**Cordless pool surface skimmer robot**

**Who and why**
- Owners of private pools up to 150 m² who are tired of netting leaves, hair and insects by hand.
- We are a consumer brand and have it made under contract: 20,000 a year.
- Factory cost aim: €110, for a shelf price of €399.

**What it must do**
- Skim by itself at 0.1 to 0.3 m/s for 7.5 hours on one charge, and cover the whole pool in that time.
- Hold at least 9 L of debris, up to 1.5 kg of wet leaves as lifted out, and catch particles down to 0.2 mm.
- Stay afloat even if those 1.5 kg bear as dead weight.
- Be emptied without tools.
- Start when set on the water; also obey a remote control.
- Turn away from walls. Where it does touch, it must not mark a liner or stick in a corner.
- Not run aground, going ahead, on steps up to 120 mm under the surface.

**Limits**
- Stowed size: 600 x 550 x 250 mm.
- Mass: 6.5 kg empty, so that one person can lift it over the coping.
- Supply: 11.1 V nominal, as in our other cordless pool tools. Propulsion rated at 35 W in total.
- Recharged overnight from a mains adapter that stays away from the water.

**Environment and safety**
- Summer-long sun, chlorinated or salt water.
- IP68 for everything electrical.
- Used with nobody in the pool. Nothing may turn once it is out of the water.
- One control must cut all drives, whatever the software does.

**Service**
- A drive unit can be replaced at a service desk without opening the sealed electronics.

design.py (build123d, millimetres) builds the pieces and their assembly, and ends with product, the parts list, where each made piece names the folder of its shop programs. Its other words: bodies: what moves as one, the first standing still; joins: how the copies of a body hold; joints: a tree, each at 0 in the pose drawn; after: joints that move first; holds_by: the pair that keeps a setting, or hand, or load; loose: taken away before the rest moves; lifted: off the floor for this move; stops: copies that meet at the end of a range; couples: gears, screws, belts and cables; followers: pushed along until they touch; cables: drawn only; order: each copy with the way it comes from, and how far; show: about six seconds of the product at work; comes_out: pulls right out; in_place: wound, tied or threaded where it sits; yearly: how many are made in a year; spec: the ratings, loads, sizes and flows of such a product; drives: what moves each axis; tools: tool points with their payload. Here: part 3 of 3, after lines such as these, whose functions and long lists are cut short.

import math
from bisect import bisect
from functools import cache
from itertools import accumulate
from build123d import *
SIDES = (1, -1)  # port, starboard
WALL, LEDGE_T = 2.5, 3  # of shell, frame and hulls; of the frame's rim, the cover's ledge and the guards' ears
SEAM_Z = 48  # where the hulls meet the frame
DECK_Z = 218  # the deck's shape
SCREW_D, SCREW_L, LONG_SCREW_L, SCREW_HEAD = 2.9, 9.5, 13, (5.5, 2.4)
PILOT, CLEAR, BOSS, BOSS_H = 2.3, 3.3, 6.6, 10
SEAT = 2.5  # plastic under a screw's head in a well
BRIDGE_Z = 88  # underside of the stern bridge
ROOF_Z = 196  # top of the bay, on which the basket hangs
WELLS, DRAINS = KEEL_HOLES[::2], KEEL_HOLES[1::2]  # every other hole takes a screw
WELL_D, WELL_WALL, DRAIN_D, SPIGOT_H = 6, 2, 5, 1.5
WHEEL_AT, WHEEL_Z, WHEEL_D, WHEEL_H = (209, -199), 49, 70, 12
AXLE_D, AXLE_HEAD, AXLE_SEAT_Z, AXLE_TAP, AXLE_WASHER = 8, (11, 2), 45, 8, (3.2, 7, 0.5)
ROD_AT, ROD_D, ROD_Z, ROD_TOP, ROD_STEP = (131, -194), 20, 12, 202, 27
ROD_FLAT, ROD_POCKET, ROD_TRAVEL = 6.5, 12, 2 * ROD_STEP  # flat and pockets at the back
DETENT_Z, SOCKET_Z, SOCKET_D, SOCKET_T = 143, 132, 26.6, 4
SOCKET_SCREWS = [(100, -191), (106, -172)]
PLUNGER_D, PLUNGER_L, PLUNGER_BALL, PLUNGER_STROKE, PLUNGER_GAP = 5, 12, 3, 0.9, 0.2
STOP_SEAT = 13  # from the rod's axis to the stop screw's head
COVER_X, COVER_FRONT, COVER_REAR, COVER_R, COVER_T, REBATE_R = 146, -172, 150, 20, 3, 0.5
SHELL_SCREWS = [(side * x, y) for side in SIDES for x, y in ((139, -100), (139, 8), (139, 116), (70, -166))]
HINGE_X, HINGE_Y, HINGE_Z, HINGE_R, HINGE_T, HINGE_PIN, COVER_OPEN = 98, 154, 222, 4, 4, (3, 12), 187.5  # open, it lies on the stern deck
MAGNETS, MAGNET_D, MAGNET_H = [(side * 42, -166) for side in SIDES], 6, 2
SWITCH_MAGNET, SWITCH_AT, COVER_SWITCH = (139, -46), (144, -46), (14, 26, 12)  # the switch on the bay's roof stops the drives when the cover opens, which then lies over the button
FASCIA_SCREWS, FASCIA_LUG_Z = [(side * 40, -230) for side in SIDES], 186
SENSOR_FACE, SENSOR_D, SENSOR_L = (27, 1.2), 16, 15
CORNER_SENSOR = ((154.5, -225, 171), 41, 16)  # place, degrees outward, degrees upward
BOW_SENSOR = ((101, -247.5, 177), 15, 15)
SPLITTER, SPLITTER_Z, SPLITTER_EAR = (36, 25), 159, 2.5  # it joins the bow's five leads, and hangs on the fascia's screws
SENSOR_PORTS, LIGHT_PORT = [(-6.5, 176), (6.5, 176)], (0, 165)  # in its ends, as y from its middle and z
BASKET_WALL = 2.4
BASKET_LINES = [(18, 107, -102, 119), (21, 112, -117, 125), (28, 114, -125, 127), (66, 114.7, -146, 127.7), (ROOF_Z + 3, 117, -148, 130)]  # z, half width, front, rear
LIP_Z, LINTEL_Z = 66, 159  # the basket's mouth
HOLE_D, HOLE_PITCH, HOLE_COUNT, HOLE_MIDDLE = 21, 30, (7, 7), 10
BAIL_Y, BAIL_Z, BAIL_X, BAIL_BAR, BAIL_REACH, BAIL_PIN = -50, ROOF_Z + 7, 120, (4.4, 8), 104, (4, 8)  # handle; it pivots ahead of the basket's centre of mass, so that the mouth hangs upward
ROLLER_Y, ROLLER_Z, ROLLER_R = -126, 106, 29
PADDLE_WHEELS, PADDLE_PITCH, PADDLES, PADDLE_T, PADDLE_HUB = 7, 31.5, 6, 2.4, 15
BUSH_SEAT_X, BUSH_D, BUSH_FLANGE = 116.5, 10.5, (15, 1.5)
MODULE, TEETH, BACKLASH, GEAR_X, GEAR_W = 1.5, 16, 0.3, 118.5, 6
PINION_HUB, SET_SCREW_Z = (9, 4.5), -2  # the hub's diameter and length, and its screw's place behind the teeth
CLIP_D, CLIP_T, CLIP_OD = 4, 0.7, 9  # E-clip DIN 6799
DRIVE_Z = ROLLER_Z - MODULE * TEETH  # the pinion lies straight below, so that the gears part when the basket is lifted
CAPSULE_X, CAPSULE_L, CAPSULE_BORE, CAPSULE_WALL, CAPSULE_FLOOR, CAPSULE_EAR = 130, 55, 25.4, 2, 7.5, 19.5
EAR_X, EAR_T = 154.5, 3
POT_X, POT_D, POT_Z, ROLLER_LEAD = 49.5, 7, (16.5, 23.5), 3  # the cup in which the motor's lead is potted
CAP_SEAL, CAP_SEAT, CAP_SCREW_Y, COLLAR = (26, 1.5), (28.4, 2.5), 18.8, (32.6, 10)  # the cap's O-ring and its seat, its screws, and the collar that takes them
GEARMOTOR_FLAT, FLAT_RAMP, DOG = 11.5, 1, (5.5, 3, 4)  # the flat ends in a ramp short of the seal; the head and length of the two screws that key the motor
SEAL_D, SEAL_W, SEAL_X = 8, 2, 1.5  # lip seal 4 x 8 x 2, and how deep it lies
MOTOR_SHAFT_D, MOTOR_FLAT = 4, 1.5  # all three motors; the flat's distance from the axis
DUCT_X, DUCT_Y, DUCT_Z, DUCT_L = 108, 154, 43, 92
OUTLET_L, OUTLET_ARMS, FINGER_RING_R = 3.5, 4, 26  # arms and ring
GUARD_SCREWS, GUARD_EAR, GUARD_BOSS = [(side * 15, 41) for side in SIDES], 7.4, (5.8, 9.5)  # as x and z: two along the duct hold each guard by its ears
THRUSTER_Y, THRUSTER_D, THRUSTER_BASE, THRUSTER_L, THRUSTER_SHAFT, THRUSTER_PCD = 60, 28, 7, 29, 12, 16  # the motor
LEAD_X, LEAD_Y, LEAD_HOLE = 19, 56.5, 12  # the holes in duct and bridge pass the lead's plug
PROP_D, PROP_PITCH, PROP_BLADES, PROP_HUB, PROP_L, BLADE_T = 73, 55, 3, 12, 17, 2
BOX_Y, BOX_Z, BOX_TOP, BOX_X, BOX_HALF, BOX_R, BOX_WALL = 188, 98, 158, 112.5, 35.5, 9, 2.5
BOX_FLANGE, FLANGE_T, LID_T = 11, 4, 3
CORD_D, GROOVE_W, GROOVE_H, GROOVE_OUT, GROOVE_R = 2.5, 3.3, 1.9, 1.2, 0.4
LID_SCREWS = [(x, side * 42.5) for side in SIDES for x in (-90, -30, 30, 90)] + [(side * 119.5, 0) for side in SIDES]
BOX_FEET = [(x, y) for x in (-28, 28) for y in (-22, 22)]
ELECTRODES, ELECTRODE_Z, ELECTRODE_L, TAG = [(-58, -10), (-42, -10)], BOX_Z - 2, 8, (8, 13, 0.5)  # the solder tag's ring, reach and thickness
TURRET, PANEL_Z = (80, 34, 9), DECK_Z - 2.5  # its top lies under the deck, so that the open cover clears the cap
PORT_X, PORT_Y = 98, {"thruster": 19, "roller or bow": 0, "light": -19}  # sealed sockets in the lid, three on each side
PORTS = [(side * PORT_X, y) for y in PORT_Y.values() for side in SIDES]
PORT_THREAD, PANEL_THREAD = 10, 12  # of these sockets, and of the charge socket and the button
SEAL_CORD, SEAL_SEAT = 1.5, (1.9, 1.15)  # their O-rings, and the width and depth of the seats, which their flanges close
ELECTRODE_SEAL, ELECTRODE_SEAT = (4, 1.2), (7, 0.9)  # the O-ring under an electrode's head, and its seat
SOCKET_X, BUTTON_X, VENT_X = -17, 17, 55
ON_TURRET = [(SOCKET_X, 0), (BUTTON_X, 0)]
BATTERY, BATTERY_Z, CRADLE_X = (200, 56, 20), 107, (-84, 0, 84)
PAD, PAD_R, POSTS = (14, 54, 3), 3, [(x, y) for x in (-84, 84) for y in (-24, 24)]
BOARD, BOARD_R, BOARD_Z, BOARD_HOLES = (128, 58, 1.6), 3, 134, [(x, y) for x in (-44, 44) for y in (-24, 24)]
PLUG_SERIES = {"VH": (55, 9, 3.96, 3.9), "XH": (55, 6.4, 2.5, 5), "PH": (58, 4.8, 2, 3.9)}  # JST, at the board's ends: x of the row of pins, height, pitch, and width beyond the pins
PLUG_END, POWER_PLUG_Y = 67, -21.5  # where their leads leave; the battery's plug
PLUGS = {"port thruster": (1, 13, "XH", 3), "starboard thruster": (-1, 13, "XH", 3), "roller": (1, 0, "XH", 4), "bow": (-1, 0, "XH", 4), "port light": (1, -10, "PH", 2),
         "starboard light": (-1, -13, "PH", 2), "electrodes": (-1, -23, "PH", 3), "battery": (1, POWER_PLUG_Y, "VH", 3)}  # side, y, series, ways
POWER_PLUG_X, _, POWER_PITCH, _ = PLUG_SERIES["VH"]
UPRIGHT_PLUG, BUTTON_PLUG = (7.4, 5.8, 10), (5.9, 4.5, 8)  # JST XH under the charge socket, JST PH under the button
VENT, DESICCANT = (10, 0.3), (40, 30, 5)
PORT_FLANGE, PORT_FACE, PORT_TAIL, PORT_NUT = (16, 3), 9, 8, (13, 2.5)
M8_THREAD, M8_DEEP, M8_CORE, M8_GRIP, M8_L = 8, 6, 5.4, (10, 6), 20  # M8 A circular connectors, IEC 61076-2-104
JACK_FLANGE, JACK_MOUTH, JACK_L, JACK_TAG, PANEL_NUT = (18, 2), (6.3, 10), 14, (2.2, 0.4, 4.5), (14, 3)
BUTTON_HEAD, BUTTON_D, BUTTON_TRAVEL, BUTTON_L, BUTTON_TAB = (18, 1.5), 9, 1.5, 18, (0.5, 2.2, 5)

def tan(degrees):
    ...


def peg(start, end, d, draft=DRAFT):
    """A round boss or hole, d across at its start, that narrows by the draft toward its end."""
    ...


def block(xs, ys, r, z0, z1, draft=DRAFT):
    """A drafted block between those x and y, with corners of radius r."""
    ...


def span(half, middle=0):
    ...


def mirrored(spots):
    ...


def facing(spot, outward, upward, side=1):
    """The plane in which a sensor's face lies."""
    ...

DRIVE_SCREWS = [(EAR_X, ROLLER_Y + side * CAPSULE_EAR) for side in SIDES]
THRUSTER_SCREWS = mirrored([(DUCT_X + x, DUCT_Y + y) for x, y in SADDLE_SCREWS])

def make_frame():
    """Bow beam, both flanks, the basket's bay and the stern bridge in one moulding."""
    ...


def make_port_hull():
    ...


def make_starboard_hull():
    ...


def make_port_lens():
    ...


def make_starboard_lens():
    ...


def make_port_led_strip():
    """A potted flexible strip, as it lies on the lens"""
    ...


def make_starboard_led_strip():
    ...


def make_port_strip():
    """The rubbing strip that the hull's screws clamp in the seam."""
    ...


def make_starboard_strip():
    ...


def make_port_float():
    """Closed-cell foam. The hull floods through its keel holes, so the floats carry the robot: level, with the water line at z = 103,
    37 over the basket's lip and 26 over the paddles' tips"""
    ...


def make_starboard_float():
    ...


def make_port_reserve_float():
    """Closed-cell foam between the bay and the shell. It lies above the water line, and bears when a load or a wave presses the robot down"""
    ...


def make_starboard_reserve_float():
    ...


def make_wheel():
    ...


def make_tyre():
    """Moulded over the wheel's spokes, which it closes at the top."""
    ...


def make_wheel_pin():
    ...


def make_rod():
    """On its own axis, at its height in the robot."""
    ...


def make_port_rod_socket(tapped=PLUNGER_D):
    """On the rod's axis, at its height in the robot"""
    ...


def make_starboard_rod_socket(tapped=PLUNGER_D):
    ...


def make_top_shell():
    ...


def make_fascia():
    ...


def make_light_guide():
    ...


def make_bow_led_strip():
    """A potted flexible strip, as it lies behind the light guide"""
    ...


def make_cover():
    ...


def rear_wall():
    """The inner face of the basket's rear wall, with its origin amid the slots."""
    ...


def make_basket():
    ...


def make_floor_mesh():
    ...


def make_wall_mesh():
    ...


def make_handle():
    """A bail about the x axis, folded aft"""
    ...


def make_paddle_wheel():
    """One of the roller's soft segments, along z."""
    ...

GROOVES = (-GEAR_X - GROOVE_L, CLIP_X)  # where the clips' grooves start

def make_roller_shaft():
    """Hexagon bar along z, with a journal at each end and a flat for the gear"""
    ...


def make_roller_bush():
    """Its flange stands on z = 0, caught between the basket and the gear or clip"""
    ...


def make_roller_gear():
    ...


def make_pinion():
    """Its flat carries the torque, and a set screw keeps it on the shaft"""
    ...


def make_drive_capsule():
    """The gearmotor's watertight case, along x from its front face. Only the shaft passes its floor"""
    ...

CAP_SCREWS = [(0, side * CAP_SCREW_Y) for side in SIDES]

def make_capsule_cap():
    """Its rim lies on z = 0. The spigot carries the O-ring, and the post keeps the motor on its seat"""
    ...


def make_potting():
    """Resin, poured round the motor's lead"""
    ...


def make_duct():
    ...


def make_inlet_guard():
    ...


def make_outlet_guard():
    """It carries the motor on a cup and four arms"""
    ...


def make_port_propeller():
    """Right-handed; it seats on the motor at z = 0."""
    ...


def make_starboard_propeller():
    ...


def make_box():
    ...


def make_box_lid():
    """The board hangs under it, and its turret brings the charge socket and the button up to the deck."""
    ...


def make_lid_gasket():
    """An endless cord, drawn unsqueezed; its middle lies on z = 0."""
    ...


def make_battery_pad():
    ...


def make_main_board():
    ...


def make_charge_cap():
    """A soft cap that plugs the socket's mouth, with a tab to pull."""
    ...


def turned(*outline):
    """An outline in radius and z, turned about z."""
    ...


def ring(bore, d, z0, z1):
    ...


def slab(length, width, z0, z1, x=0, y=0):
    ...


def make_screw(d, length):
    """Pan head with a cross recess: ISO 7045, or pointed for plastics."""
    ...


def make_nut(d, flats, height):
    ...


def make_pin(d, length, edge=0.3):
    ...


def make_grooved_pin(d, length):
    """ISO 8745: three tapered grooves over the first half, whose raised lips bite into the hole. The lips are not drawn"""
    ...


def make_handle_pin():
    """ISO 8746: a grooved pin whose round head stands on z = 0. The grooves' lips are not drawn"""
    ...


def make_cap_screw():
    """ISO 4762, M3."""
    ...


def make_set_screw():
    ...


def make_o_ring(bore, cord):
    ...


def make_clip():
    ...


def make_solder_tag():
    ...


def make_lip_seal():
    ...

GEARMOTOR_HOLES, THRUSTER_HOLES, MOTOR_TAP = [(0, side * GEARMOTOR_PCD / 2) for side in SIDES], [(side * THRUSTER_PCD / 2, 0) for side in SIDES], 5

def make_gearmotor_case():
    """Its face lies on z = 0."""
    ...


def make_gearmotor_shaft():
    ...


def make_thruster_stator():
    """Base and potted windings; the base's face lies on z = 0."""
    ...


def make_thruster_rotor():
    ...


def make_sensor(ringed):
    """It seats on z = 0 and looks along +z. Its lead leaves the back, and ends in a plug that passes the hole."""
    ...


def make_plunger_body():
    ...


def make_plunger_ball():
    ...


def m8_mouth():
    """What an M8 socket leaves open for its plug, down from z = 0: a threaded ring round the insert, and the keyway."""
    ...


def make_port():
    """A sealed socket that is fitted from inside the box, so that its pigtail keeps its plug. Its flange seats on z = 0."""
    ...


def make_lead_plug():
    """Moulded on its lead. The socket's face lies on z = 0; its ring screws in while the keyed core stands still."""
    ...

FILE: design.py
def splitter_ports():
    """Two sensors at each end, and the light bar at the port end."""
    ports = [(side, *spot) for side in SIDES for spot in SENSOR_PORTS] + [(1, *LIGHT_PORT)]
    return [Pos(side * SPLITTER[0] / 2, y, z) * Rot(0, side * 90, 0) for side, y, z in ports]


def make_splitter():
    """A potted block with five M8 sockets and a moulded lead, at its height in the robot."""
    ears = [(x, 0) for x, _ in FASCIA_SCREWS]
    with BuildPart() as splitter:
        add(slab(*SPLITTER, SPLITTER_Z, FASCIA_LUG_Z))
        fillet(splitter.edges().filter_by(Axis.X), 3)
        with BuildSketch(Plane.XY.offset(FASCIA_LUG_Z)):
            SlotCenterPoint((0, 0), ears[0], 10)
            with Locations(*ears):
                Circle(CLEAR / 2, mode=Mode.SUBTRACT)
        extrude(amount=-SPLITTER_EAR)
        add(peg((-SPLITTER[0] / 2, *LIGHT_PORT), (-SPLITTER[0] / 2 - 10, *LIGHT_PORT), 8, 6))
        add([place * m8_mouth() for place in splitter_ports()], mode=Mode.SUBTRACT)
    return splitter.part


def make_charge_socket():
    (flange_d, flange_h), (mouth_d, deep), (wide, thick, long) = JACK_FLANGE, JACK_MOUTH, JACK_TAG
    with BuildPart() as socket:
        add(turned((0, -JACK_L), (6, -JACK_L), (6, 0), (flange_d / 2, 0), (flange_d / 2, flange_h - 0.5), (flange_d / 2 - 0.5, flange_h), (0, flange_h)))
        add(peg((0, 0, flange_h), (0, 0, flange_h - deep), mouth_d, 0), mode=Mode.SUBTRACT)
        add([make_pin(2.45, deep).moved(Pos(0, 0, flange_h - deep - 1)), *(slab(wide, thick, -JACK_L - long, -JACK_L, y=y) for y in (-4, 0, 4))])
    return socket.part


def make_button_body():
    (head_d, head_h), (thick, wide, long), r = BUTTON_HEAD, BUTTON_TAB, BUTTON_D / 2 + 0.1
    floor = head_h - 2.5 - BUTTON_TRAVEL
    with BuildPart() as body:
        add(turned((0, -BUTTON_L), (5, -BUTTON_L), (5, -12), (6, -12), (6, 0), (head_d / 2, 0), (head_d / 2, head_h - 0.8), (head_d / 2 - 0.8, head_h), (r, head_h), (r, floor), (0, floor)))
        add([slab(thick, wide, -BUTTON_L - long, -BUTTON_L, x=side * 2.5) for side in SIDES])
    return body.part


def make_button():
    return turned((0, BUTTON_HEAD[1] - 2.5), (BUTTON_D / 2, BUTTON_HEAD[1] - 2.5), (BUTTON_D / 2, BUTTON_HEAD[1]), (BUTTON_D / 2 - 0.3, BUTTON_HEAD[1] + 0.3), (0, BUTTON_HEAD[1] + 0.3))


def make_pack(length, width, height, edge):
    """The battery in its sleeve, the bag of desiccant, or the cover's potted switch."""
    with BuildPart() as pack:
        Box(length, width, height, align=(Align.CENTER, Align.CENTER, Align.MIN))
        fillet(pack.edges().filter_by(Axis.X), edge)
    return pack.part


def make_plug(use):
    """A keyed header with its plug in it. Its pins stand at x = 0, and the lead leaves along +x."""
    _, _, series, ways = PLUGS[use]
    x, height, pitch, rim = PLUG_SERIES[series]
    length, width = PLUG_END - x, (ways - 1) * pitch + rim
    with BuildPart() as plug:
        add([block((-2, length - 2.8), span(width / 2), 0, 0, height, 0), block((0, length), span(width / 2 - 0.8), 0, 1, height - 1, 0)])
        add(slab(6, 1, height - 0.8, height, x=length - 5.5, y=width / 2 - 2), mode=Mode.SUBTRACT)
    return plug.part


def make_upright_plug(length, width, height):
    with BuildPart() as plug:
        add([slab(length, width, 0, height - 3), slab(length - 1.6, width - 1.6, 0, height)])
    return plug.part


# ---------------------------------------------------------------- assembly

UP, DOWN, AFT, AHEAD, PORT, STARBOARD = Rot(), Rot(180, 0, 0), Rot(-90, 0, 0), Rot(90, 0, 0), Rot(0, 90, 0), Rot(0, -90, 0)  # where a piece's z points
IN_BOX, BOX_LID_Z, BOARD_TOP = Pos(0, BOX_Y, 0), BOX_TOP + LID_T, BOARD_Z + BOARD[2]
IN_DUCTS = [Pos(side * DUCT_X, DUCT_Y, DUCT_Z) for side in SIDES]
ON_MOTORS = [duct * Pos(0, THRUSTER_Y, 0) * AHEAD for duct in IN_DUCTS]
ON_RODS = [Pos(x, y, 0) for x, y in mirrored([ROD_AT])]
PLUNGERS = [rod * Pos(0, -ROD_D / 2 - PLUNGER_GAP, DETENT_Z) * AFT for rod in ON_RODS]
ON_ROLLER, ON_DRIVE = Pos(0, ROLLER_Y, ROLLER_Z), Pos(CAPSULE_X, ROLLER_Y, DRIVE_Z)
ON_GEARMOTOR, IN_MESH = ON_DRIVE * Pos(CAPSULE_FLOOR, 0, 0) * STARBOARD, Rot(0, 0, 180 + 180 / TEETH)  # the set screw points down
ON_PINION = ON_GEARMOTOR * IN_MESH * Pos(0, 0, CAPSULE_X + CAPSULE_FLOOR - GEAR_X - GEAR_W)
ON_CAP, ON_SPLITTER = ON_DRIVE * Pos(CAPSULE_L, 0, 0) * PORT, Pos(0, FASCIA_SCREWS[0][1], 0)
CORNER_SEATS, BOW_SEATS = ([facing(*sensor, side) for side in SIDES] for sensor in (CORNER_SENSOR, BOW_SENSOR))


def at(spots, z, way=UP, within=Pos()):
    return [within * Pos(x, y, z) * way for x, y in spots]


def on_board(use):
    side, y, series, _ = PLUGS[use]
    return IN_BOX * Pos(side * PLUG_SERIES[series][0], y, BOARD_TOP) * Rot(0, 0, 90 - 90 * side)


if __name__ == "__main__":
    screw, wheel, tyre, wheel_pin, rod = make_screw(SCREW_D, SCREW_L), make_wheel(), make_tyre(), make_wheel_pin(), make_rod()
    duct, inlet_guard, outlet_guard, stator, rotor = make_duct(), make_inlet_guard(), make_outlet_guard(), make_thruster_stator(), make_thruster_rotor()
    paddle_wheel, bush, pad, port, lead_plug = make_paddle_wheel(), make_roller_bush(), make_battery_pad(), make_port(), make_lead_plug()
    magnet, long_screw, m3x6, m3x8 = make_pin(MAGNET_D, MAGNET_H, 0.15), make_screw(SCREW_D, LONG_SCREW_L), make_screw(3, 6), make_screw(3, 8)
    thruster_header, lead_header, light_header = make_plug("port thruster"), make_plug("bow"), make_plug("port light")
    assembly = Compound(children=[
        Pos() * make_frame(),  # Frame-1
        Pos() * make_port_hull(),  # Port hull-1
        Pos() * make_starboard_hull(),  # Starboard hull-1
        Pos() * make_port_lens(),  # Port lens-1
        Pos() * make_starboard_lens(),  # Starboard lens-1
        Pos() * make_port_led_strip(),  # Port LED strip-1
        Pos() * make_starboard_led_strip(),  # Starboard LED strip-1
        Pos() * make_port_strip(),  # Port rubbing strip-1
        Pos() * make_starboard_strip(),  # Starboard rubbing strip-1
        Pos() * make_port_float(),  # Port float-1
        Pos() * make_starboard_float(),  # Starboard float-1
        Pos() * make_port_reserve_float(),  # Port reserve float-1
        Pos() * make_starboard_reserve_float(),  # Starboard reserve float-1
        *[place * screw for place in at(mirrored(WELLS), SEAM_Z - SPIGOT_H - SEAT, DOWN)],  # Hull screw
        *[place * wheel for place in at(mirrored([WHEEL_AT]), WHEEL_Z)],  # Guide wheel
        *[place * tyre for place in at(mirrored([WHEEL_AT]), WHEEL_Z)],  # Tyre
        *[place * wheel_pin for place in at(mirrored([WHEEL_AT]), AXLE_SEAT_Z)],  # Wheel pin
        *[place * ring(*AXLE_WASHER[:2], 0, AXLE_WASHER[2]) for place in at(mirrored([WHEEL_AT]), AXLE_SEAT_Z - SEAT, DOWN)],  # Wheel washer
        *[place * m3x8 for place in at(mirrored([WHEEL_AT]), AXLE_SEAT_Z - SEAT - AXLE_WASHER[2], DOWN)],  # Wheel screw
        *[place * rod for place in ON_RODS],  # Rod
        ON_RODS[0] * make_port_rod_socket(),  # Port rod socket-1
        ON_RODS[1] * make_starboard_rod_socket(),  # Starboard rod socket-1
        *[place * make_plunger_body() for place in PLUNGERS],  # Plunger
        *[place * make_plunger_ball() for place in PLUNGERS],  # Plunger ball

        *[place * Pos(0, STOP_SEAT, DETENT_Z) * AFT * long_screw for place in ON_RODS],  # Stop screw
        *[place * long_screw for place in at(mirrored(SOCKET_SCREWS), ROOF_Z + SOCKET_T)],  # Socket screw
        Pos() * make_top_shell(),  # Top shell-1
        *[place * screw for place in at(SHELL_SCREWS, ROOF_Z + SEAT)],  # Shell screw
        Pos() * make_fascia(),  # Fascia-1
        ON_SPLITTER * make_splitter(),  # Bow splitter-1
        *[ON_SPLITTER * place * lead_plug for place in splitter_ports()],  # Bow plug
        *[place * long_screw for place in at(FASCIA_SCREWS, FASCIA_LUG_Z - SPLITTER_EAR, DOWN)],  # Fascia screw
        Pos() * make_light_guide(),  # Light guide-1
        Pos() * make_bow_led_strip(),  # Bow LED strip-1
        *[seat.location * make_sensor(ringed=True) for seat in BOW_SEATS],  # Bow sensor
        *[seat.location * make_sensor(ringed=False) for seat in CORNER_SEATS],  # Corner sensor
        Pos() * make_cover(),  # Cover-1
        *[Pos(side * (HINGE_X + HINGE_PIN[1] / 2), HINGE_Y, HINGE_Z) * way * make_grooved_pin(*HINGE_PIN) for side, way in zip(SIDES, (STARBOARD, PORT))],  # Hinge pin
        *[place * magnet for place in at([*MAGNETS, SWITCH_MAGNET], DECK_Z - COVER_T)],  # Cover magnet
        Pos(*SWITCH_AT, ROOF_Z) * make_pack(*COVER_SWITCH, 1),  # Cover switch-1
        *[place * magnet for place in at(MAGNETS, DECK_Z - COVER_T, DOWN)],  # Shell magnet
        Pos() * make_basket(),  # Basket-1
        Pos(0, HOLE_MIDDLE, BASKET_LINES[0][0] + BASKET_WALL) * make_floor_mesh(),  # Floor mesh-1
        rear_wall().location * make_wall_mesh(),  # Wall mesh-1
        Pos(0, BAIL_Y, BAIL_Z) * make_handle(),  # Handle-1
        *[Pos(side * (BAIL_X + BAIL_BAR[0] / 2 - BAIL_PIN[1]), BAIL_Y, BAIL_Z) * way * make_handle_pin() for side, way in zip(SIDES, (STARBOARD, PORT))],  # Handle pin
        ON_ROLLER * PORT * make_roller_shaft(),  # Roller shaft-1
        *[ON_ROLLER * PORT * Pos(0, 0, (k - (PADDLE_WHEELS - 1) / 2) * PADDLE_PITCH) * paddle_wheel for k in range(PADDLE_WHEELS)],  # Paddle wheel
        *[ON_ROLLER * way * Pos(0, 0, BUSH_SEAT_X) * bush for way in (PORT, STARBOARD)],  # Roller bush
        ON_ROLLER * PORT * Pos(0, 0, GEAR_X) * make_roller_gear(),  # Roller gear-1
        *[ON_ROLLER * PORT * Pos(0, 0, z + 0.05) * make_clip() for z in GROOVES],  # Clip
        ON_DRIVE * make_drive_capsule(),  # Drive capsule-1
        ON_CAP * make_capsule_cap(),  # Capsule cap-1
        ON_CAP * Pos(0, 0, -CAP_SEAT[1] / 2 - 0.2) * make_o_ring(*CAP_SEAL),  # Cap seal-1
        *[place * screw for place in at(CAP_SCREWS, CAPSULE_WALL, within=ON_CAP)],  # Cap screw
        ON_DRIVE * Pos(POT_X, 0, 0) * make_potting(),  # Potting-1
        ON_DRIVE * Pos(SEAL_X, 0, 0) * PORT * make_lip_seal(),  # Lip seal-1
        ON_GEARMOTOR * make_gearmotor_case(),  # Gearmotor-1
        ON_GEARMOTOR * IN_MESH * make_gearmotor_shaft(),  # Gearmotor shaft-1
        ON_PINION * make_pinion(),  # Pinion-1
        ON_PINION * Pos(MOTOR_FLAT + 3, 0, SET_SCREW_Z) * PORT * make_set_screw(),  # Set screw-1
        *[place * make_cap_screw() for place in at(GEARMOTOR_HOLES, 0, within=ON_GEARMOTOR)],  # Gearmotor screw
        *[place * screw for place in at(DRIVE_SCREWS, DRIVE_Z - EAR_T, DOWN)],  # Capsule screw
        *[place * duct for place in IN_DUCTS],  # Duct
        *[place * inlet_guard for place in IN_DUCTS],  # Inlet guard
        *[place * outlet_guard for place in IN_DUCTS],  # Outlet guard
        *[place * stator for place in ON_MOTORS],  # Thruster stator
        *[place * rotor for place in ON_MOTORS],  # Thruster rotor
        ON_MOTORS[0] * Pos(0, 0, THRUSTER_L) * make_port_propeller(),  # Port propeller-1
        ON_MOTORS[1] * Pos(0, 0, THRUSTER_L) * make_starboard_propeller(),  # Starboard propeller-1
        *[place * Pos(0, 0, THRUSTER_L + PROP_L - SEAT) * make_screw(2.5, 8) for place in ON_MOTORS],  # Propeller screw
        *[place * m3x6 for motor in ON_MOTORS for place in at(THRUSTER_HOLES, -LEDGE_T, DOWN, motor)],  # Motor screw
        *[place * Pos(x, y, z) * way * screw for place in IN_DUCTS for y, way in ((-LEDGE_T, AHEAD), (DUCT_L + OUTLET_L, AFT)) for x, z in GUARD_SCREWS],  # Guard screw
        *[place * screw for place in at(THRUSTER_SCREWS, BRIDGE_Z + WALL)],  # Saddle screw
        IN_BOX * make_box(),  # Box-1
        IN_BOX * make_box_lid(),  # Box lid-1
        IN_BOX * Pos(0, 0, BOX_TOP - GROOVE_H / 2) * make_lid_gasket(),  # Lid gasket-1
        *[place * screw for place in at(LID_SCREWS, BOX_LID_Z, within=IN_BOX)],  # Lid screw
        *[place * screw for place in at(BOX_FEET, BRIDGE_Z, DOWN, IN_BOX)],  # Box screw
        IN_BOX * Pos(0, 0, BATTERY_Z) * make_pack(*BATTERY, 8),  # Battery-1
        *[IN_BOX * Pos(side * POSTS[-1][0], 0, BATTERY_Z + BATTERY[2]) * pad for side in SIDES],  # Battery pad
        IN_BOX * Pos(VENT_X, 0, BOX_Z + BOX_WALL) * make_pack(*DESICCANT, 2),  # Desiccant-1
        IN_BOX * Pos(VENT_X, 0, BOX_LID_Z) * make_pin(*VENT, 0.05),  # Vent-1
        *[place * make_screw(4, ELECTRODE_L) for place in at(ELECTRODES, ELECTRODE_Z, DOWN, IN_BOX)],  # Electrode
        *[place * make_solder_tag() for place in at(ELECTRODES, BOX_Z + BOX_WALL, within=IN_BOX)],  # Solder tag
        *[place * make_o_ring(*ELECTRODE_SEAL) for place in at(ELECTRODES, ELECTRODE_Z + ELECTRODE_SEAT[1] / 2, within=IN_BOX)],  # Electrode seal
        *[place * make_nut(4, 7, 2) for place in at(ELECTRODES, BOX_Z + BOX_WALL + TAG[2], within=IN_BOX)],  # Electrode nut
        *[place * port for place in at(PORTS[:2], BOX_TOP, within=IN_BOX)],  # Thruster socket
        *[place * port for place in at(PORTS[2:], BOX_TOP, within=IN_BOX)],  # Lead socket
        *[place * make_o_ring(PORT_THREAD, SEAL_CORD) for place in at(PORTS, BOX_TOP + SEAL_SEAT[1] / 2, within=IN_BOX)],  # Socket seal
        *[place * make_nut(PORT_THREAD, *PORT_NUT) for place in at(PORTS, BOX_LID_Z, within=IN_BOX)],  # Lead socket nut
        *[place * lead_plug for place in at(PORTS[:2], BOX_TOP + PORT_FACE, within=IN_BOX)],  # Thruster plug
        *[place * lead_plug for place in at(PORTS[2:], BOX_TOP + PORT_FACE, within=IN_BOX)],  # Lead plug
        *[place * make_o_ring(PANEL_THREAD, SEAL_CORD) for place in at(ON_TURRET, PANEL_Z - SEAL_SEAT[1] / 2, within=IN_BOX)],  # Panel seal
        IN_BOX * Pos(SOCKET_X, 0, PANEL_Z) * make_charge_socket(),  # Charge socket-1
        IN_BOX * Pos(SOCKET_X, 0, PANEL_Z - LID_T) * DOWN * make_nut(PANEL_THREAD, *PANEL_NUT),  # Socket nut-1
        IN_BOX * Pos(SOCKET_X, 0, PANEL_Z) * make_charge_cap(),  # Charge cap-1
        IN_BOX * Pos(BUTTON_X, 0, PANEL_Z) * make_button_body(),  # Button body-1
        IN_BOX * Pos(BUTTON_X, 0, PANEL_Z) * make_button(),  # Button-1
        IN_BOX * Pos(BUTTON_X, 0, PANEL_Z - LID_T) * DOWN * make_nut(PANEL_THREAD, *PANEL_NUT),  # Button nut-1
        IN_BOX * Pos(0, 0, BOARD_Z) * make_main_board(),  # Main board-1
        *[place * screw for place in at(BOARD_HOLES, BOARD_Z, DOWN, IN_BOX)],  # Board screw
        *[on_board(use) * thruster_header for use in ("port thruster", "starboard thruster")],  # Three-way plug
        *[on_board(use) * lead_header for use in ("roller", "bow")],  # Four-way plug
        *[on_board(use) * light_header for use in ("port light", "starboard light")],  # Light plug
        on_board("electrodes") * make_plug("electrodes"),  # Electrode plug-1
        on_board("battery") * make_plug("battery"),  # Battery plug-1
        IN_BOX * Pos(SOCKET_X, 0, BOARD_TOP) * make_upright_plug(*UPRIGHT_PLUG),  # Upright plug-1
        IN_BOX * Pos(BUTTON_X, 0, BOARD_TOP) * make_upright_plug(*BUTTON_PLUG),  # Button plug-1
    ])


# ---------------------------------------------------------------- product

def copies(name, count, first=1):
    return [f"{name}-{k}" for k in range(first, first + count)]


def made(name, material, finish, **more):
    return {name: {"folder": name.lower().replace(" ", "_"), "material": material, "finish": finish, **more}}


def bought(names, what, **more):
    return {name: {"bought": what, **more} for name in names.split(", ")}


def thread(male, d, pitch, z0, z1, spots=((0, 0),)):
    return [{"male": male, "d": d, "pitch": pitch, "from": [x, y, z0], "to": [x, y, z1]} for x, y in spots]


def put(names, way=None, travel=30):
    names = [names] if isinstance(names, str) else names
    return {"put": names, "from": list(way), "travel": travel} if way else {"put": names}


def cable(d, corners, finish="black rubber", side=1):
    """A cable along straight runs, with bends of 3.3 diameters' radius between them."""
    corners = [Vector(side * x, y, z) for x, y, z in corners]
    ways = [(b - a).normalized() for a, b in zip(corners, corners[1:])]
    points = [(corners[0], ways[0])]
    for corner, before, after in zip(corners[1:], ways, ways[1:]):
        reach, halfway = 3.3 * d * tan(before.get_angle(after) / 2), (before + after).normalized()
        middle = corner + (after - before).normalized() * (math.hypot(reach, 3.3 * d) - 3.3 * d)
        points += [(corner - before * reach, before), (middle, halfway), (corner + after * reach, after)]
    points.append((corners[-1], ways[-1]))
    return {"d": d, "finish": finish, "through": [["frame", [round(v, 2) for v in point], [round(v, 3) for v in way]] for point, way in points]}


def into_lid(use, z):
    """Down from the height z into the plug on one of the lid's sockets."""
    return [(PORT_X, BOX_Y + PORT_Y[use], z), (PORT_X, BOX_Y + PORT_Y[use], BOX_TOP + PORT_FACE + M8_L)]


def into_splitter(port, x):
    """Inboard from x into the plug on one of the splitter's sockets."""
    y, z = FASCIA_SCREWS[0][1] + port[0], port[1]
    return [(x, y, z), (SPLITTER[0] / 2 + M8_L, y, z)]


def sensor_lead(seat, x, long):
    """Out of a sensor's back."""
    return [tuple(seat.from_local_coords((x, 0, -SENSOR_L - z))) for z in (0, long)]


PLUG_Z = {use: BOARD_TOP + PLUG_SERIES[series][1] / 2 for use, (_, _, series, _) in PLUGS.items()}  # where each lead leaves its plug
X, Y, Z = (1, 0, 0), (0, 1, 0), (0, 0, 1)
BELOW, BEFORE, ACROSS = (0, 0, -1), (0, -1, 0), (-1, 0, 0)
GREY, DARK, BLACK = "#b5b4ac plastic", "#47484a plastic", "#1d1e20 plastic"
STAINLESS = {"material": "stainless steel 316", "finish": "stainless steel"}
BATTERY_WIRES = [(1, 2, "red rubber"), (0, 1.3, "yellow rubber"), (-1, 2, "black rubber")]  # plus, thermistor, minus
NAMED_SIDES = [(1, "Port", "port", 1), (2, "Starboard", "starboard", -1)]
THRUSTER = "brushless thruster motor, potted, IPX8, 12 V 17.5 W, 1900 rpm, 0.05 N m"
GEARMOTOR = "gear motor 25 mm, long shaft, 12 V 0.3 A, 60 rpm, 0.2 N m"
PLUNGER, BUTTON = "ball plunger M5 x 12, slot, stainless, 6 to 12 N", "sealed push button 12 mm with 18 mm bezel, latching, flush, IP68, 2 A"
LEAD_AT, LEAD_ROOT = (DUCT_X + LEAD_X + 1, DUCT_Y + LEAD_Y), THRUSTER_D / 2 * math.sqrt(0.5)
LEAD_Z, LEAD_SIDE = 203, 148.5
ALONG_BAY = [(LEAD_SIDE, 150, LEAD_Z), *into_lid("roller or bow", LEAD_Z)]  # over the bay's roof, outside the shell's screws
BOW_LEAD_Y, BOW_LEAD_Z = -212, 190
ROUND_SOCKET = [*((x, y, BOW_LEAD_Z) for x, y in ((100, BOW_LEAD_Y), (138, BOW_LEAD_Y), (LEAD_SIDE, -201), (LEAD_SIDE, -180))), (LEAD_SIDE, -162, LEAD_Z)]  # ahead of the rod's socket and outside it, under its plate
BOX_PLUGS = [*copies("Three-way plug", 2), *copies("Four-way plug", 2), *copies("Light plug", 2), "Electrode plug-1", "Battery plug-1", "Upright plug-1", "Button plug-1"]


def thruster_steps(k, Side):
    return [{"group": f"{Side} thruster", "steps": [
        put(f"Outlet guard-{k}"), put([f"Thruster stator-{k}", f"Thruster rotor-{k}"], BEFORE), put(copies("Motor screw", 2, 2 * k - 1), Y, 45),
        put(f"{Side} propeller-1", BEFORE), put(f"Propeller screw-{k}", BEFORE), put(f"Duct-{k}", BEFORE, 90), put(f"Inlet guard-{k}", BEFORE, 60),
        put(copies("Guard screw", 2, 4 * k - 3), BEFORE), put(copies("Guard screw", 2, 4 * k - 1), Y)]},
        put(f"@{Side} thruster", BELOW, 60), put(copies("Saddle screw", 2, 2 * k - 1), Z, 120), put(f"Thruster plug-{k}", Z)]


def rod_steps(k, Side):
    return [{"group": f"{Side} rod", "steps": [put(f"{Side} rod socket-1"), put(f"Rod-{k}", BELOW, 80), put(f"Stop screw-{k}", Y), put([f"Plunger-{k}", f"Plunger ball-{k}"], BEFORE)]},
            put(f"@{Side} rod", Z, 200), put(copies("Socket screw", 2, 2 * k - 1), Z)]


def hull_steps(k, Side):
    return [{"group": f"{Side} wheel", "steps": [put(f"Guide wheel-{k}"), {"put": [f"Tyre-{k}"], "in_place": "poured"}]},  # it is injected over the wheel in a second mould
            {"group": f"{Side} hull", "steps": [
                put(f"{Side} hull-1"), put(f"{Side} lens-1", Z, 50), put(f"{Side} LED strip-1", Z, 50), put(f"{Side} float-1", Z, 50), put(f"{Side} rubbing strip-1", Z, 90),
                put(f"@{Side} wheel", Z, 80), put(f"Wheel pin-{k}", Z), put(f"Wheel washer-{k}", BELOW), put(f"Wheel screw-{k}", BELOW)]},
            put(f"@{Side} hull", BELOW, 160), put(copies("Hull screw", len(WELLS), 1 + (k - 1) * len(WELLS)), BELOW, 60)]


product = {
    "name": "Cordless pool surface skimmer robot",
    "yearly": 20000,
    "pieces": {
        **made("Frame", "ASA", GREY), **made("Top shell", "ASA", GREY), **made("Fascia", "PC", "#101113 plastic"), **made("Light guide", "PC", "#f6f4e6 plastic"), **made("Cover", "PC", "#23272b plastic"),
        **{name: piece for _, Side, _, _ in NAMED_SIDES for name, piece in {
            **made(f"{Side} hull", "ASA", GREY), **made(f"{Side} lens", "PC", "#2446ff plastic"), **made(f"{Side} rubbing strip", "TPE", "black rubber"), **made(f"{Side} float", "foam", "black foam"), **made(f"{Side} reserve float", "foam", "black foam"),
            **made(f"{Side} rod socket", "acetal (POM)", GREY, threads=[{"male": False, "d": PLUNGER_D, "pitch": 0.8, "from": [0, -19, DETENT_Z], "to": [0, -ROD_D / 2, DETENT_Z]}]),
            **made(f"{Side} propeller", "PP-GF30", DARK)}.items()},
        **made("Guide wheel", "PP-GF30", GREY), **made("Tyre", "TPE", "black rubber"), **made("Wheel pin", "stainless steel 316", "stainless steel"), **made("Rod", "ASA", GREY),
        **made("Basket", "PP", "#25282a plastic"), **made("Floor mesh", "PP", "#4a5254 plastic", flexible=True), **made("Wall mesh", "PP", "#4a5254 plastic", flexible=True), **made("Handle", "PP", BLACK),
        **made("Roller shaft", "stainless steel 316", "stainless steel"), **made("Paddle wheel", "TPE", "#303336 rubber"), **made("Roller bush", "acetal (POM)", "white plastic"),
        **made("Roller gear", "acetal (POM)", "white plastic"), **made("Pinion", "sintered stainless steel", "stainless steel"), **made("Drive capsule", "ASA", GREY), **made("Capsule cap", "ASA", GREY),
        **made("Duct", "ASA", GREY), **made("Inlet guard", "PP-GF30", DARK), **made("Outlet guard", "PP-GF30", DARK),
        **made("Box", "ASA", BLACK), **made("Box lid", "ASA", DARK), **made("Lid gasket", "silicone", "#c8541e rubber"), **made("Battery pad", "foam", "black foam"),
        **made("Main board", "FR4", "green"), **made("Charge cap", "silicone", "black rubber"),
        **bought("Hull screw, Shell screw, Cap screw, Capsule screw, Guard screw, Saddle screw, Lid screw, Box screw, Board screw", f"TAPPING {SCREW_D}x{SCREW_L}", **STAINLESS),
        **bought("Stop screw, Socket screw, Fascia screw", f"TAPPING {SCREW_D}x{LONG_SCREW_L}", **STAINLESS), **bought("Wheel washer", "ISO7089 M3", **STAINLESS),
        **bought("Gearmotor screw", f"ISO4762 M3x{DOG[2]}", **STAINLESS), **bought("Potting", "polyurethane potting resin", material="resin", finish="black", grams=0.3),
        **{name: {"bought": f"ORING {bore}x{cord}", "material": "rubber EPDM", "finish": "black rubber"}
           for name, bore, cord in (("Cap seal", *CAP_SEAL), ("Electrode seal", *ELECTRODE_SEAL), ("Socket seal", PORT_THREAD, SEAL_CORD), ("Panel seal", PANEL_THREAD, SEAL_CORD))},
        # All screws and nuts on metal threads go on with thread locker, which is not listed as a join
        **bought("Set screw", "ISO4026 M3x3", **STAINLESS), **bought("Wheel screw", "ISO7045 M3x8", **STAINLESS), **bought("Motor screw", "ISO7045 M3x6", **STAINLESS), **bought("Propeller screw", "ISO7045 M2.5x8", **STAINLESS),
        **bought("Electrode", f"ISO7045 M4x{ELECTRODE_L}", **STAINLESS), **bought("Electrode nut", "ISO4035 M4", **STAINLESS),
        **bought("Solder tag", "solder tag for M4, 17 x 8", material="brass C260", finish="tin", grams=0.3),
        **bought("Hinge pin", "grooved pin 3 x 12, ISO 8745", **STAINLESS, grams=0.7), **bought("Handle pin", "grooved pin 4 x 8, round head, ISO 8746", **STAINLESS, grams=1.2), **bought("Clip", f"DIN6799 {CLIP_D}", **STAINLESS),
        **bought("Cover magnet, Shell magnet", "MAGNET 6x2", finish="black"),  # epoxy coated, against salt water
        **bought("Cover switch", "magnetic switch, potted IP68, normally open, closed within 12 mm of a 6 x 2 magnet and open beyond 20 mm, moulded into the roller motor's lead", material="PA6-GF30", finish=BLACK, grams=6),
        **bought("Plunger", PLUNGER, **STAINLESS, grams=1.4, threads=thread(True, PLUNGER_D, 0.8, -PLUNGER_L, 0)), **bought("Plunger ball", PLUNGER, **STAINLESS, grams=0.1),
        **bought("Thruster stator", THRUSTER, material="epoxy", finish="black", grams=45, threads=thread(False, 3, 0.5, 0, MOTOR_TAP, THRUSTER_HOLES)),
        **bought("Thruster rotor", THRUSTER, **STAINLESS, grams=28, threads=thread(False, 2.5, 0.45, THRUSTER_L + THRUSTER_SHAFT, THRUSTER_L + THRUSTER_SHAFT - 8)),
        **bought("Gearmotor", GEARMOTOR, material="steel", finish="zinc steel", grams=80, threads=thread(False, 3, 0.5, 0, -MOTOR_TAP, GEARMOTOR_HOLES)), **bought("Gearmotor shaft", GEARMOTOR, **STAINLESS, grams=3),
        **bought("Lip seal", "rotary shaft seal 4 x 8 x 2, FKM", material="rubber FKM", finish="black rubber", grams=0.3),
        **bought("Bow sensor", "ultrasonic range sensor 40 kHz, IP68, 12 V 15 mA, one-wire bus", material="ABS", finish=BLACK, grams=11),
        **bought("Corner sensor", "ultrasonic range sensor 40 kHz, IP68, 12 V 15 mA, one-wire bus", material="ABS", finish="#7d7c77 plastic", grams=11),
        **bought("Port LED strip, Starboard LED strip", "LED strip, blue, potted IP68, 12 V 0.6 W, 310 mm", material="TPU", finish="white rubber", grams=9),
        **bought("Bow LED strip", "LED strip, white, potted IP68, 12 V 0.3 W, 155 mm", material="TPU", finish="white rubber", grams=4),
        **bought("Battery", "lithium-ion pack 3S3P 18650, 11.1 V 7800 mAh, with protection board and thermistor", material="PVC", finish="#2a62c8 plastic", grams=440),
        **{name: {"bought": f"sealed panel socket M8 A, {pins} pins, rear mount, with pigtail, IP68, 3 A", "material": "PA6-GF30", "finish": BLACK, "grams": 3,
                  "threads": thread(True, PORT_THREAD, 0.75, 0, PORT_FACE) + thread(False, M8_THREAD, 1, PORT_FACE - M8_DEEP, PORT_FACE)} for name, pins in (("Thruster socket", 3), ("Lead socket", 4))},
        **{name: {"bought": f"moulded cable plug M8 A, {pins} pins, straight, IP68, 3 A", "material": "PA6-GF30", "finish": BLACK, "grams": 2.5, "threads": thread(True, M8_THREAD, 1, -M8_DEEP, 0)}
           for name, pins in (("Thruster plug", 3), ("Lead plug", 4), ("Bow plug", 4))},
        **bought("Lead socket nut", "nylon panel nut M10 x 0.75", material="PA6", finish=BLACK, grams=0.3, threads=thread(False, PORT_THREAD, 0.75, 0, PORT_NUT[1])),
        **bought("Bow splitter", "potted splitter with five M8 A sockets, 4 pins, and a moulded lead, IP68, 2 A", material="PA6-GF30", finish=BLACK, grams=32, threads=[
            {"male": False, "d": M8_THREAD, "pitch": 1, "from": list(place.position), "to": list((place * Pos(0, 0, -M8_DEEP)).position)} for place in splitter_ports()]),
        **bought("Charge socket", "sealed DC socket 5.5 x 2.5, M12 with 18 mm flange, 24 V 5 A", material="PA6-GF30", finish=BLACK, grams=3, threads=thread(True, 12, 1, -JACK_L, 0)),
        **bought("Socket nut", "panel nut M12 x 1", material="brass C360", finish="nickel", grams=1.4, threads=thread(False, 12, 1, 0, PANEL_NUT[1])),
        **bought("Button body", BUTTON, **STAINLESS, grams=5, threads=thread(True, 12, 0.75, -12, 0)), **bought("Button", BUTTON, **STAINLESS, grams=0.8),
        **bought("Button nut", "panel nut M12 x 0.75", material="brass C360", finish="nickel", grams=1.4, threads=thread(False, 12, 0.75, 0, PANEL_NUT[1])),
        **bought("Vent", "self-adhesive vent membrane on polyester, 10 mm", material="PET", finish="white plastic", grams=0.1), **bought("Desiccant", "self-adhesive silica gel sachet 5 g", material="fabric", finish="white", grams=5),
        **{name: {"bought": f"JST {kind} header with plug, {ways}-way, {amps} A", "material": "PA6", "finish": "#efeadc plastic", "grams": 0.4 if "PH" in kind else 0.8}
           for name, kind, ways, amps in (("Three-way plug", "XH side-entry", 3, 3), ("Four-way plug", "XH side-entry", 4, 3), ("Battery plug", "VH side-entry", 3, 10), ("Upright plug", "XH top-entry", 2, 3),
                                          ("Light plug", "PH side-entry", 2, 2), ("Electrode plug", "PH side-entry", 3, 2), ("Button plug", "PH top-entry", 2, 2))}},
    "bodies": {
        "frame": ["Frame-1"],
        **{name: body for k, Side, side, _ in NAMED_SIDES for name, body in {
            f"{side} propeller": [f"Thruster rotor-{k}", f"{Side} propeller-1", f"Propeller screw-{k}"], f"{side} wheel": [f"Guide wheel-{k}", f"Tyre-{k}"],
            f"{side} rod": [f"Rod-{k}"], f"{side} detent": [f"Plunger ball-{k}"]}.items()},
        "pinion": ["Gearmotor shaft-1", "Pinion-1", "Set screw-1"],
        "basket": ["Basket-1", "Floor mesh-1", "Wall mesh-1", *copies("Roller bush", 2)],
        "roller": ["Roller shaft-1", *copies("Paddle wheel", PADDLE_WHEELS), "Roller gear-1", *copies("Clip", 2)],
        "handle": ["Handle-1", *copies("Handle pin", 2)],
        "cover": ["Cover-1", *copies("Cover magnet", 3)],
        "button": ["Button-1"],
        "charge cap": ["Charge cap-1"]},
    "joins": [
        *(join for k, Side, _, _ in NAMED_SIDES for join in (
            [f"{Side} lens-1", f"{Side} hull-1", "glue"], [f"{Side} LED strip-1", f"{Side} lens-1", "glue"], [f"Tyre-{k}", f"Guide wheel-{k}", "overmould"],
            [f"Bow sensor-{k}", "Fascia-1", "glue"], [f"Corner sensor-{k}", "Top shell-1", "glue"], [f"Hinge pin-{k}", "Top shell-1", "press"],
            [f"Cover magnet-{k}", "Cover-1", "glue"], [f"Shell magnet-{k}", "Top shell-1", "glue"], [f"Handle pin-{k}", "Handle-1", "press"],
            [f"Roller bush-{k}", "Basket-1", "snap"], [f"Clip-{k}", "Roller shaft-1", "snap"], [f"Battery pad-{k}", "Battery-1", "glue"])),
        ["Light guide-1", "Fascia-1", "glue"], ["Bow LED strip-1", "Light guide-1", "glue"],
        *([mesh, "Basket-1", "weld"] for mesh in ("Floor mesh-1", "Wall mesh-1")),
        *([paddle, "Roller shaft-1", "press"] for paddle in copies("Paddle wheel", PADDLE_WHEELS)),
        ["Lip seal-1", "Drive capsule-1", "press"], ["Potting-1", "Drive capsule-1", "glue"],
        ["Cover magnet-3", "Cover-1", "glue"],
        # Vent, desiccant, battery pads and the cover's switch stick by their own adhesive
        ["Cover switch-1", "Frame-1", "glue"], ["Vent-1", "Box lid-1", "glue"], ["Desiccant-1", "Box-1", "glue"], *([plug, "Main board-1", "solder"] for plug in BOX_PLUGS)],
    "joints": [
        *(joint for k, _, side, s in NAMED_SIDES for joint in (
            {"name": f"{side} propeller", "type": "hinge", "on": "frame", "moves": f"{side} propeller", "at": [s * DUCT_X, DUCT_Y + THRUSTER_Y - THRUSTER_L / 2, DUCT_Z], "axis": [0, -s, 0]},
            {"name": f"{side} wheel", "type": "hinge", "on": "frame", "moves": f"{side} wheel", "at": [s * WHEEL_AT[0], WHEEL_AT[1], WHEEL_Z + WHEEL_H / 2], "axis": Z},
            {"name": f"{side} rod", "type": "slide", "on": "frame", "moves": f"{side} rod", "at": [s * ROD_AT[0], ROD_AT[1], DETENT_Z], "axis": Z, "range": [-ROD_TRAVEL, 0],
             "holds_by": [f"Plunger ball-{k}", f"Rod-{k}"], "lifted": True},
            {"name": f"{side} detent", "type": "slide", "on": "frame", "moves": f"{side} detent", "at": [s * ROD_AT[0], ROD_AT[1] - ROD_D / 2, DETENT_Z], "axis": BEFORE, "range": [0, PLUNGER_STROKE]})),
        {"name": "roller drive", "type": "hinge", "on": "frame", "moves": "pinion", "at": [CAPSULE_X + CAPSULE_FLOOR, ROLLER_Y, DRIVE_Z], "axis": X},
        {"name": "cover", "type": "hinge", "on": "frame", "moves": "cover", "at": [0, HINGE_Y, HINGE_Z], "axis": ACROSS, "range": [0, COVER_OPEN], "holds_by": "hand"},
        {"name": "basket", "type": "slide", "on": "frame", "moves": "basket", "at": [0, BAIL_Y, ROOF_Z], "axis": Z, "range": [0, 210], "comes_out": True, "after": {"cover": COVER_OPEN}, "holds_by": "hand"},
        {"name": "roller", "type": "hinge", "on": "basket", "moves": "roller", "at": [0, ROLLER_Y, ROLLER_Z], "axis": X},
        {"name": "handle", "type": "hinge", "on": "basket", "moves": "handle", "at": [0, BAIL_Y, BAIL_Z], "axis": X, "range": [0, 180], "after": {"cover": COVER_OPEN}, "holds_by": "hand"},
        {"name": "button", "type": "slide", "on": "frame", "moves": "button", "at": [BUTTON_X, BOX_Y, PANEL_Z], "axis": BELOW, "range": [0, BUTTON_TRAVEL]},
        {"name": "charge cap", "type": "slide", "on": "frame", "moves": "charge cap", "at": [SOCKET_X, BOX_Y, PANEL_Z], "axis": Z, "range": [0, 20], "loose": True}],
    "stops": [
        *({"joint": f"{side} rod", "at": end, "between": [f"Rod-{k}", f"Stop screw-{k}"]} for k, _, side, _ in NAMED_SIDES for end in (0, -ROD_TRAVEL)),
        *({"joint": "cover", "at": end, "between": ["Cover-1", "Top shell-1"]} for end in (0, COVER_OPEN)),
        *({"joint": "handle", "at": end, "between": ["Handle-1", "Basket-1"]} for end in (0, 180)),
        {"joint": "basket", "at": 0, "between": ["Basket-1", "Frame-1"]}],
    "couples": [{"follows": "roller", "drive": "roller drive", "ratio": -1, "between": ["Roller gear-1", "Pinion-1"]}],
    "followers": [{"joint": f"{side} detent", "between": [f"Plunger ball-{k}", f"Rod-{k}"], "toward": -1} for k, _, side, _ in NAMED_SIDES],
    "drives": [
        *({"joint": f"{side} propeller", "by": [f"Thruster stator-{k}", f"Thruster rotor-{k}"], "rated": 0.05, "peak": 0.08, "speed": 11400} for k, _, side, _ in NAMED_SIDES),
        {"joint": "roller drive", "by": ["Gearmotor-1", "Gearmotor shaft-1"], "rated": 0.2, "peak": 0.5, "speed": 360}],
    # The payload is wet leaves, as they weigh when the robot or the basket is lifted out; under water they weigh about a tenth of it.
    "tools": [{"on": "Basket-1", "at": [0, HOLE_MIDDLE, LIP_Z], "payload_kg": 1.5}],

    # Pack rail: 11.1 V (9 to 12.6), through the battery plug, 0.75 mm2 wires and a 10 A fuse. It feeds only the drive rail's switch and, through a diode, a buck converter (3.3 V, 0.4 A, for the radio controller).
    # Drive rail: all motors, sensors and lights, behind a MOSFET. It carries 3.8 A with every load at its rating, and 7.5 A at the peak (2 x 3 + 1 + 0.5).
    # The latching button, on an upright PH plug, is main switch and stop: when it is out, the MOSFET and the converter are off, whatever the controller does. There is no emergency stop.
    # The cover's switch lies in the MOSFET's gate line. It opens as the cover rises, and turns the drive rail off, whatever the controller does; so does a broken wire.
    # With the button in, the controller sleeps with the drive rail off (under 0.2 mA in all) until the water electrodes, on the outer pins of a three-way PH plug, wake it.
    # Charging: a 19 V, 2 A adapter feeds the socket, an upright XH plug, a 3 A fuse and a charge controller (12.6 V, 2 A). This reads the pack's thermistor on the battery plug's
    # third wire, and charges from 0 to 40 C only. The adapter then feeds the converter too, and holds the drive rail off.
    # Thrusters: a sensorless controller and a three-phase MOSFET bridge each, 1.6 A (limited to 3 A), read back for stall and faults; a three-way XH plug, a 3-pin socket and a 3 x 0.34 mm2 lead. No brakes or encoders.
    # Roller motor: an H-bridge limited to 1 A, a four-way XH plug, a 4-pin socket and a lead whose other two wires serve the cover's switch. The controller reads its shunt: after a second over 0.6 A it backs the roller off, and after three tries stops it.
    # Side lights: a low-side switch, two-way PH plugs, 4-pin sockets and twin leads, 50 mA each.
    # Bow: a four-way plug (11.1 V, ground, sensor bus, light return), a 4-pin socket and a lead to the splitter, into which the four sensors and the light bar are plugged, 0.1 A.
    # This lead is plugged in with the shell held over the frame, and hooked round the starboard rod's socket, which keeps it out of the basket's way; its slack lies in the bow.
    # Run time: 35 W is the thrusters' rating. Skimming at 1100 rpm they take 3.4 W each; with roller (1.5 W), lights (1.5), sensors (0.7) and controller (0.5) that is 11 W, or 7.5 h from 95% of 87 Wh.
    "cables": [
        *(cable(4, [(DUCT_X + LEAD_ROOT, LEAD_AT[1], DUCT_Z + LEAD_ROOT), (*LEAD_AT, DUCT_Z + LEAD_X + 1), (*LEAD_AT, LEAD_Z), *into_lid("thruster", LEAD_Z)], side=side) for side in SIDES),
        *(cable(3.5, [(221, 182, 20), (198, 224, 22), (176, 222, 96), (166, 200, LEAD_Z - 4), *into_lid("light", LEAD_Z - 4)], side=side) for side in SIDES),
        cable(ROLLER_LEAD, [*((CAPSULE_X + POT_X, ROLLER_Y, z) for z in (DRIVE_Z + 9, 115.5)), *((159.5, ROLLER_Y, z) for z in (115.5, LEAD_Z)), (LEAD_SIDE, -113, LEAD_Z), (LEAD_SIDE, SWITCH_AT[1] - COVER_SWITCH[1] / 2, LEAD_Z)]),
        cable(3.5, [(LEAD_SIDE, SWITCH_AT[1] + COVER_SWITCH[1] / 2, LEAD_Z), *ALONG_BAY]),
        cable(3.5, [(SPLITTER[0] / 2 + 10, -230, LIGHT_PORT[1]), (56, -230, LIGHT_PORT[1]), (56, -230, BOW_LEAD_Z), *ROUND_SOCKET, *ALONG_BAY], side=-1),
        *(cable(2.5, [*sensor_lead(BOW_SEATS[0], 0, 12), *into_splitter(SENSOR_PORTS[0], 70)], side=side) for side in SIDES),
        *(cable(2.5, [*sensor_lead(CORNER_SEATS[0], -4, 8.5), (120, -220, 162), (84, -218, 160), *into_splitter(SENSOR_PORTS[1], 56)], side=side) for side in SIDES),
        cable(2.5, [(75, -242, 198), (75, -230, 198), (56, -230, 192), *into_splitter(LIGHT_PORT, 56)]),
        # In the box: the sockets' pigtails; the battery's wires, 165 long, and the electrodes', which let the lid rise 80; the flat twin leads of charge socket and button, folded in the turret
        *(cable(3, [(PORT_X, BOX_Y + y, BOX_TOP - PORT_TAIL), (PORT_X, BOX_Y + y, PLUG_Z[name]), (PLUG_END, BOX_Y + PLUGS[name][1], PLUG_Z[name])], side=PLUGS[name][0])
          for names, y in zip((("port thruster", "starboard thruster"), ("roller", "bow"), ("port light", "starboard light")), PORT_Y.values()) for name in names),
        *(cable(d, [(-72, y + 8, low), (PLUG_END + 8, y + 8, low), (PLUG_END + 8, y, PLUG_Z["battery"]), (PLUG_END, y, PLUG_Z["battery"])], colour)
          for way, d, colour in BATTERY_WIRES for y, low in [(BOX_Y + POWER_PLUG_Y + way * POWER_PITCH, BATTERY_Z + BATTERY[2] + d / 2)]),
        *(cable(1.6, [(x, BOX_Y + y, z) for x, y, z in ((SOCKET_X, 0, PANEL_Z - deep), (SOCKET_X, 0, 188), (-32, 0, 188), (-32, 0, 176), (-4, 0, 176), (-4, 0, 164), (SOCKET_X, 0, 164), (SOCKET_X, 0, BOARD_TOP + plug[2]))], "red rubber", side)
          for side, deep, plug in ((1, JACK_L + JACK_TAG[2], UPRIGHT_PLUG), (-1, BUTTON_L + BUTTON_TAB[2] / 2, BUTTON_PLUG))),
        *(cable(1.3, [(x, BOX_Y + y + 2 - TAG[1], BOX_Z + 3.7), *((u, BOX_Y - 30.2, z) for u, z in ((x, BOX_Z + 4), (x, 111 + k), (-6 - k, 111 + k), (-6 - k, 126 - k), (-73 - k, 126 - k))),
                      *((u, BOX_Y + PLUGS["electrodes"][1] + way * PLUG_SERIES["PH"][2], PLUG_Z["electrodes"]) for u in (-73 - k, -PLUG_END))], "yellow rubber") for k, way, (x, y) in zip((2.2, 0), SIDES, ELECTRODES))],
    "order": [
        put("Frame-1"),
        {"group": "board", "steps": [put("Main board-1"), put(BOX_PLUGS, Z)]},
        {"group": "lid", "steps": [
            put("Box lid-1"), put(copies("Socket seal", len(PORTS)), BELOW), put([*copies("Thruster socket", 2), *copies("Lead socket", 4)], BELOW, 50), put(copies("Lead socket nut", len(PORTS)), Z),
            put("Vent-1", Z), put(copies("Panel seal", 2), Z), put("Charge socket-1", Z), put("Socket nut-1", BELOW, 70),
            put(["Button body-1", "Button-1"], Z), put("Button nut-1", BELOW, 70), put("@board", BELOW), put(copies("Board screw", len(BOARD_HOLES)), BELOW)]},
        {"group": "box", "steps": [
            put("Box-1"), put(copies("Electrode seal", 2), BELOW), put(copies("Electrode", 2), BELOW), put(copies("Solder tag", 2), Z, 60), put(copies("Electrode nut", 2), Z, 60),
            put("Desiccant-1", Z, 60), put("Battery-1", Z, 60), put(copies("Battery pad", 2), Z, 40), put("Lid gasket-1", Z), put("@lid", Z, 40), put(copies("Lid screw", len(LID_SCREWS)), Z)]},
        put("@box", Z, 130), put(copies("Box screw", len(BOX_FEET)), BELOW),
        *(step for k, Side, _, _ in NAMED_SIDES for step in thruster_steps(k, Side)),
        {"group": "gearmotor", "steps": [put(["Gearmotor-1", "Gearmotor shaft-1"]), put(copies("Gearmotor screw", 2), ACROSS)]},
        {"group": "roller drive", "steps": [
            put("Drive capsule-1"), put("Lip seal-1", ACROSS), put("@gearmotor", X, 70), {"put": ["Potting-1"], "in_place": "poured"},
            put("Cap seal-1", X), put("Capsule cap-1", X), put(copies("Cap screw", 2), X), put("Pinion-1", ACROSS), put("Set screw-1", tuple(Plane(ON_PINION).x_dir))]},
        put("@roller drive", BELOW, 70), put(copies("Capsule screw", 2), BELOW, 50),
        *(step for k, Side, _, _ in NAMED_SIDES for step in rod_steps(k, Side) + hull_steps(k, Side)),
        put(["Port reserve float-1", "Starboard reserve float-1"], Z, 90), put(copies("Lead plug", 4), Z), put("Cover switch-1", Z),
        {"group": "fascia", "steps": [put("Fascia-1"), put("Light guide-1", BEFORE), put("Bow LED strip-1", Y), *(put(f"Bow sensor-{k}", tuple(seat.z_dir)) for k, seat in enumerate(BOW_SEATS, 1))]},
        {"group": "shell", "steps": [
            put("Top shell-1"), put("@fascia", BEFORE, 50), put("Bow splitter-1", BELOW, 60), put(copies("Fascia screw", 2), BELOW, 60), *(put(f"Corner sensor-{k}", tuple(seat.z_dir)) for k, seat in enumerate(CORNER_SEATS, 1)),
            *({"put": plugs, "path": [[side * M8_L, 0, 0], [0, 0, -60]]} for side, plugs in zip(SIDES, ([*copies("Bow plug", 2), "Bow plug-5"], copies("Bow plug", 2, 3)))), put(copies("Shell magnet", 2), Z)]},
        put("@shell", Z, 100), put(copies("Shell screw", len(SHELL_SCREWS)), Z),
        {"group": "roller", "steps": [
            put("Roller shaft-1"), *(put(paddle, X, 250) for paddle in copies("Paddle wheel", PADDLE_WHEELS)), put("Roller bush-1", X), put("Roller bush-2", ACROSS), put("Roller gear-1", X), put(copies("Clip", 2), Z)]},
        {"group": "basket", "steps": [
            put("Basket-1"), put("Floor mesh-1", Z, 190), {"put": ["Wall mesh-1"], "path": [[0, -10, 0], [0, 0, 180]]},
            put("@roller", BEFORE, 60),
            put("Handle-1", Z), put("Handle pin-1", ACROSS), put("Handle pin-2", X)]},
        put("@basket", Z, 210),
        {"group": "cover", "steps": [put("Cover-1"), put(copies("Cover magnet", 3), BELOW)]},
        put("@cover", Z), put("Hinge pin-1", X), put("Hinge pin-2", ACROSS), put("Charge cap-1", Z)],
    "show": [
        {"light": True, "seconds": 0.3},
        {"move": {"port propeller": 1440, "starboard propeller": 1440, "roller drive": -720}, "seconds": 2, "steady": True},
        {"move": {"port propeller": 2160, "starboard propeller": 720, "roller drive": -1080, "port wheel": 360, "starboard wheel": 180}, "seconds": 1, "steady": True},
        {"move": {"cover": COVER_OPEN}, "seconds": 0.8}, {"move": {"handle": 90}, "seconds": 0.4}, {"move": {"basket": 200}, "seconds": 0.9}, {"move": {"basket": 0}, "seconds": 0.7},
        {"move": {"handle": 0}, "seconds": 0.3}, {"move": {"cover": 0}, "seconds": 0.6}],
    "spec": {"grams": 5000, "volts": 11.1, "watts": 35, "ip": 68, "run_hours": 7.5},
}
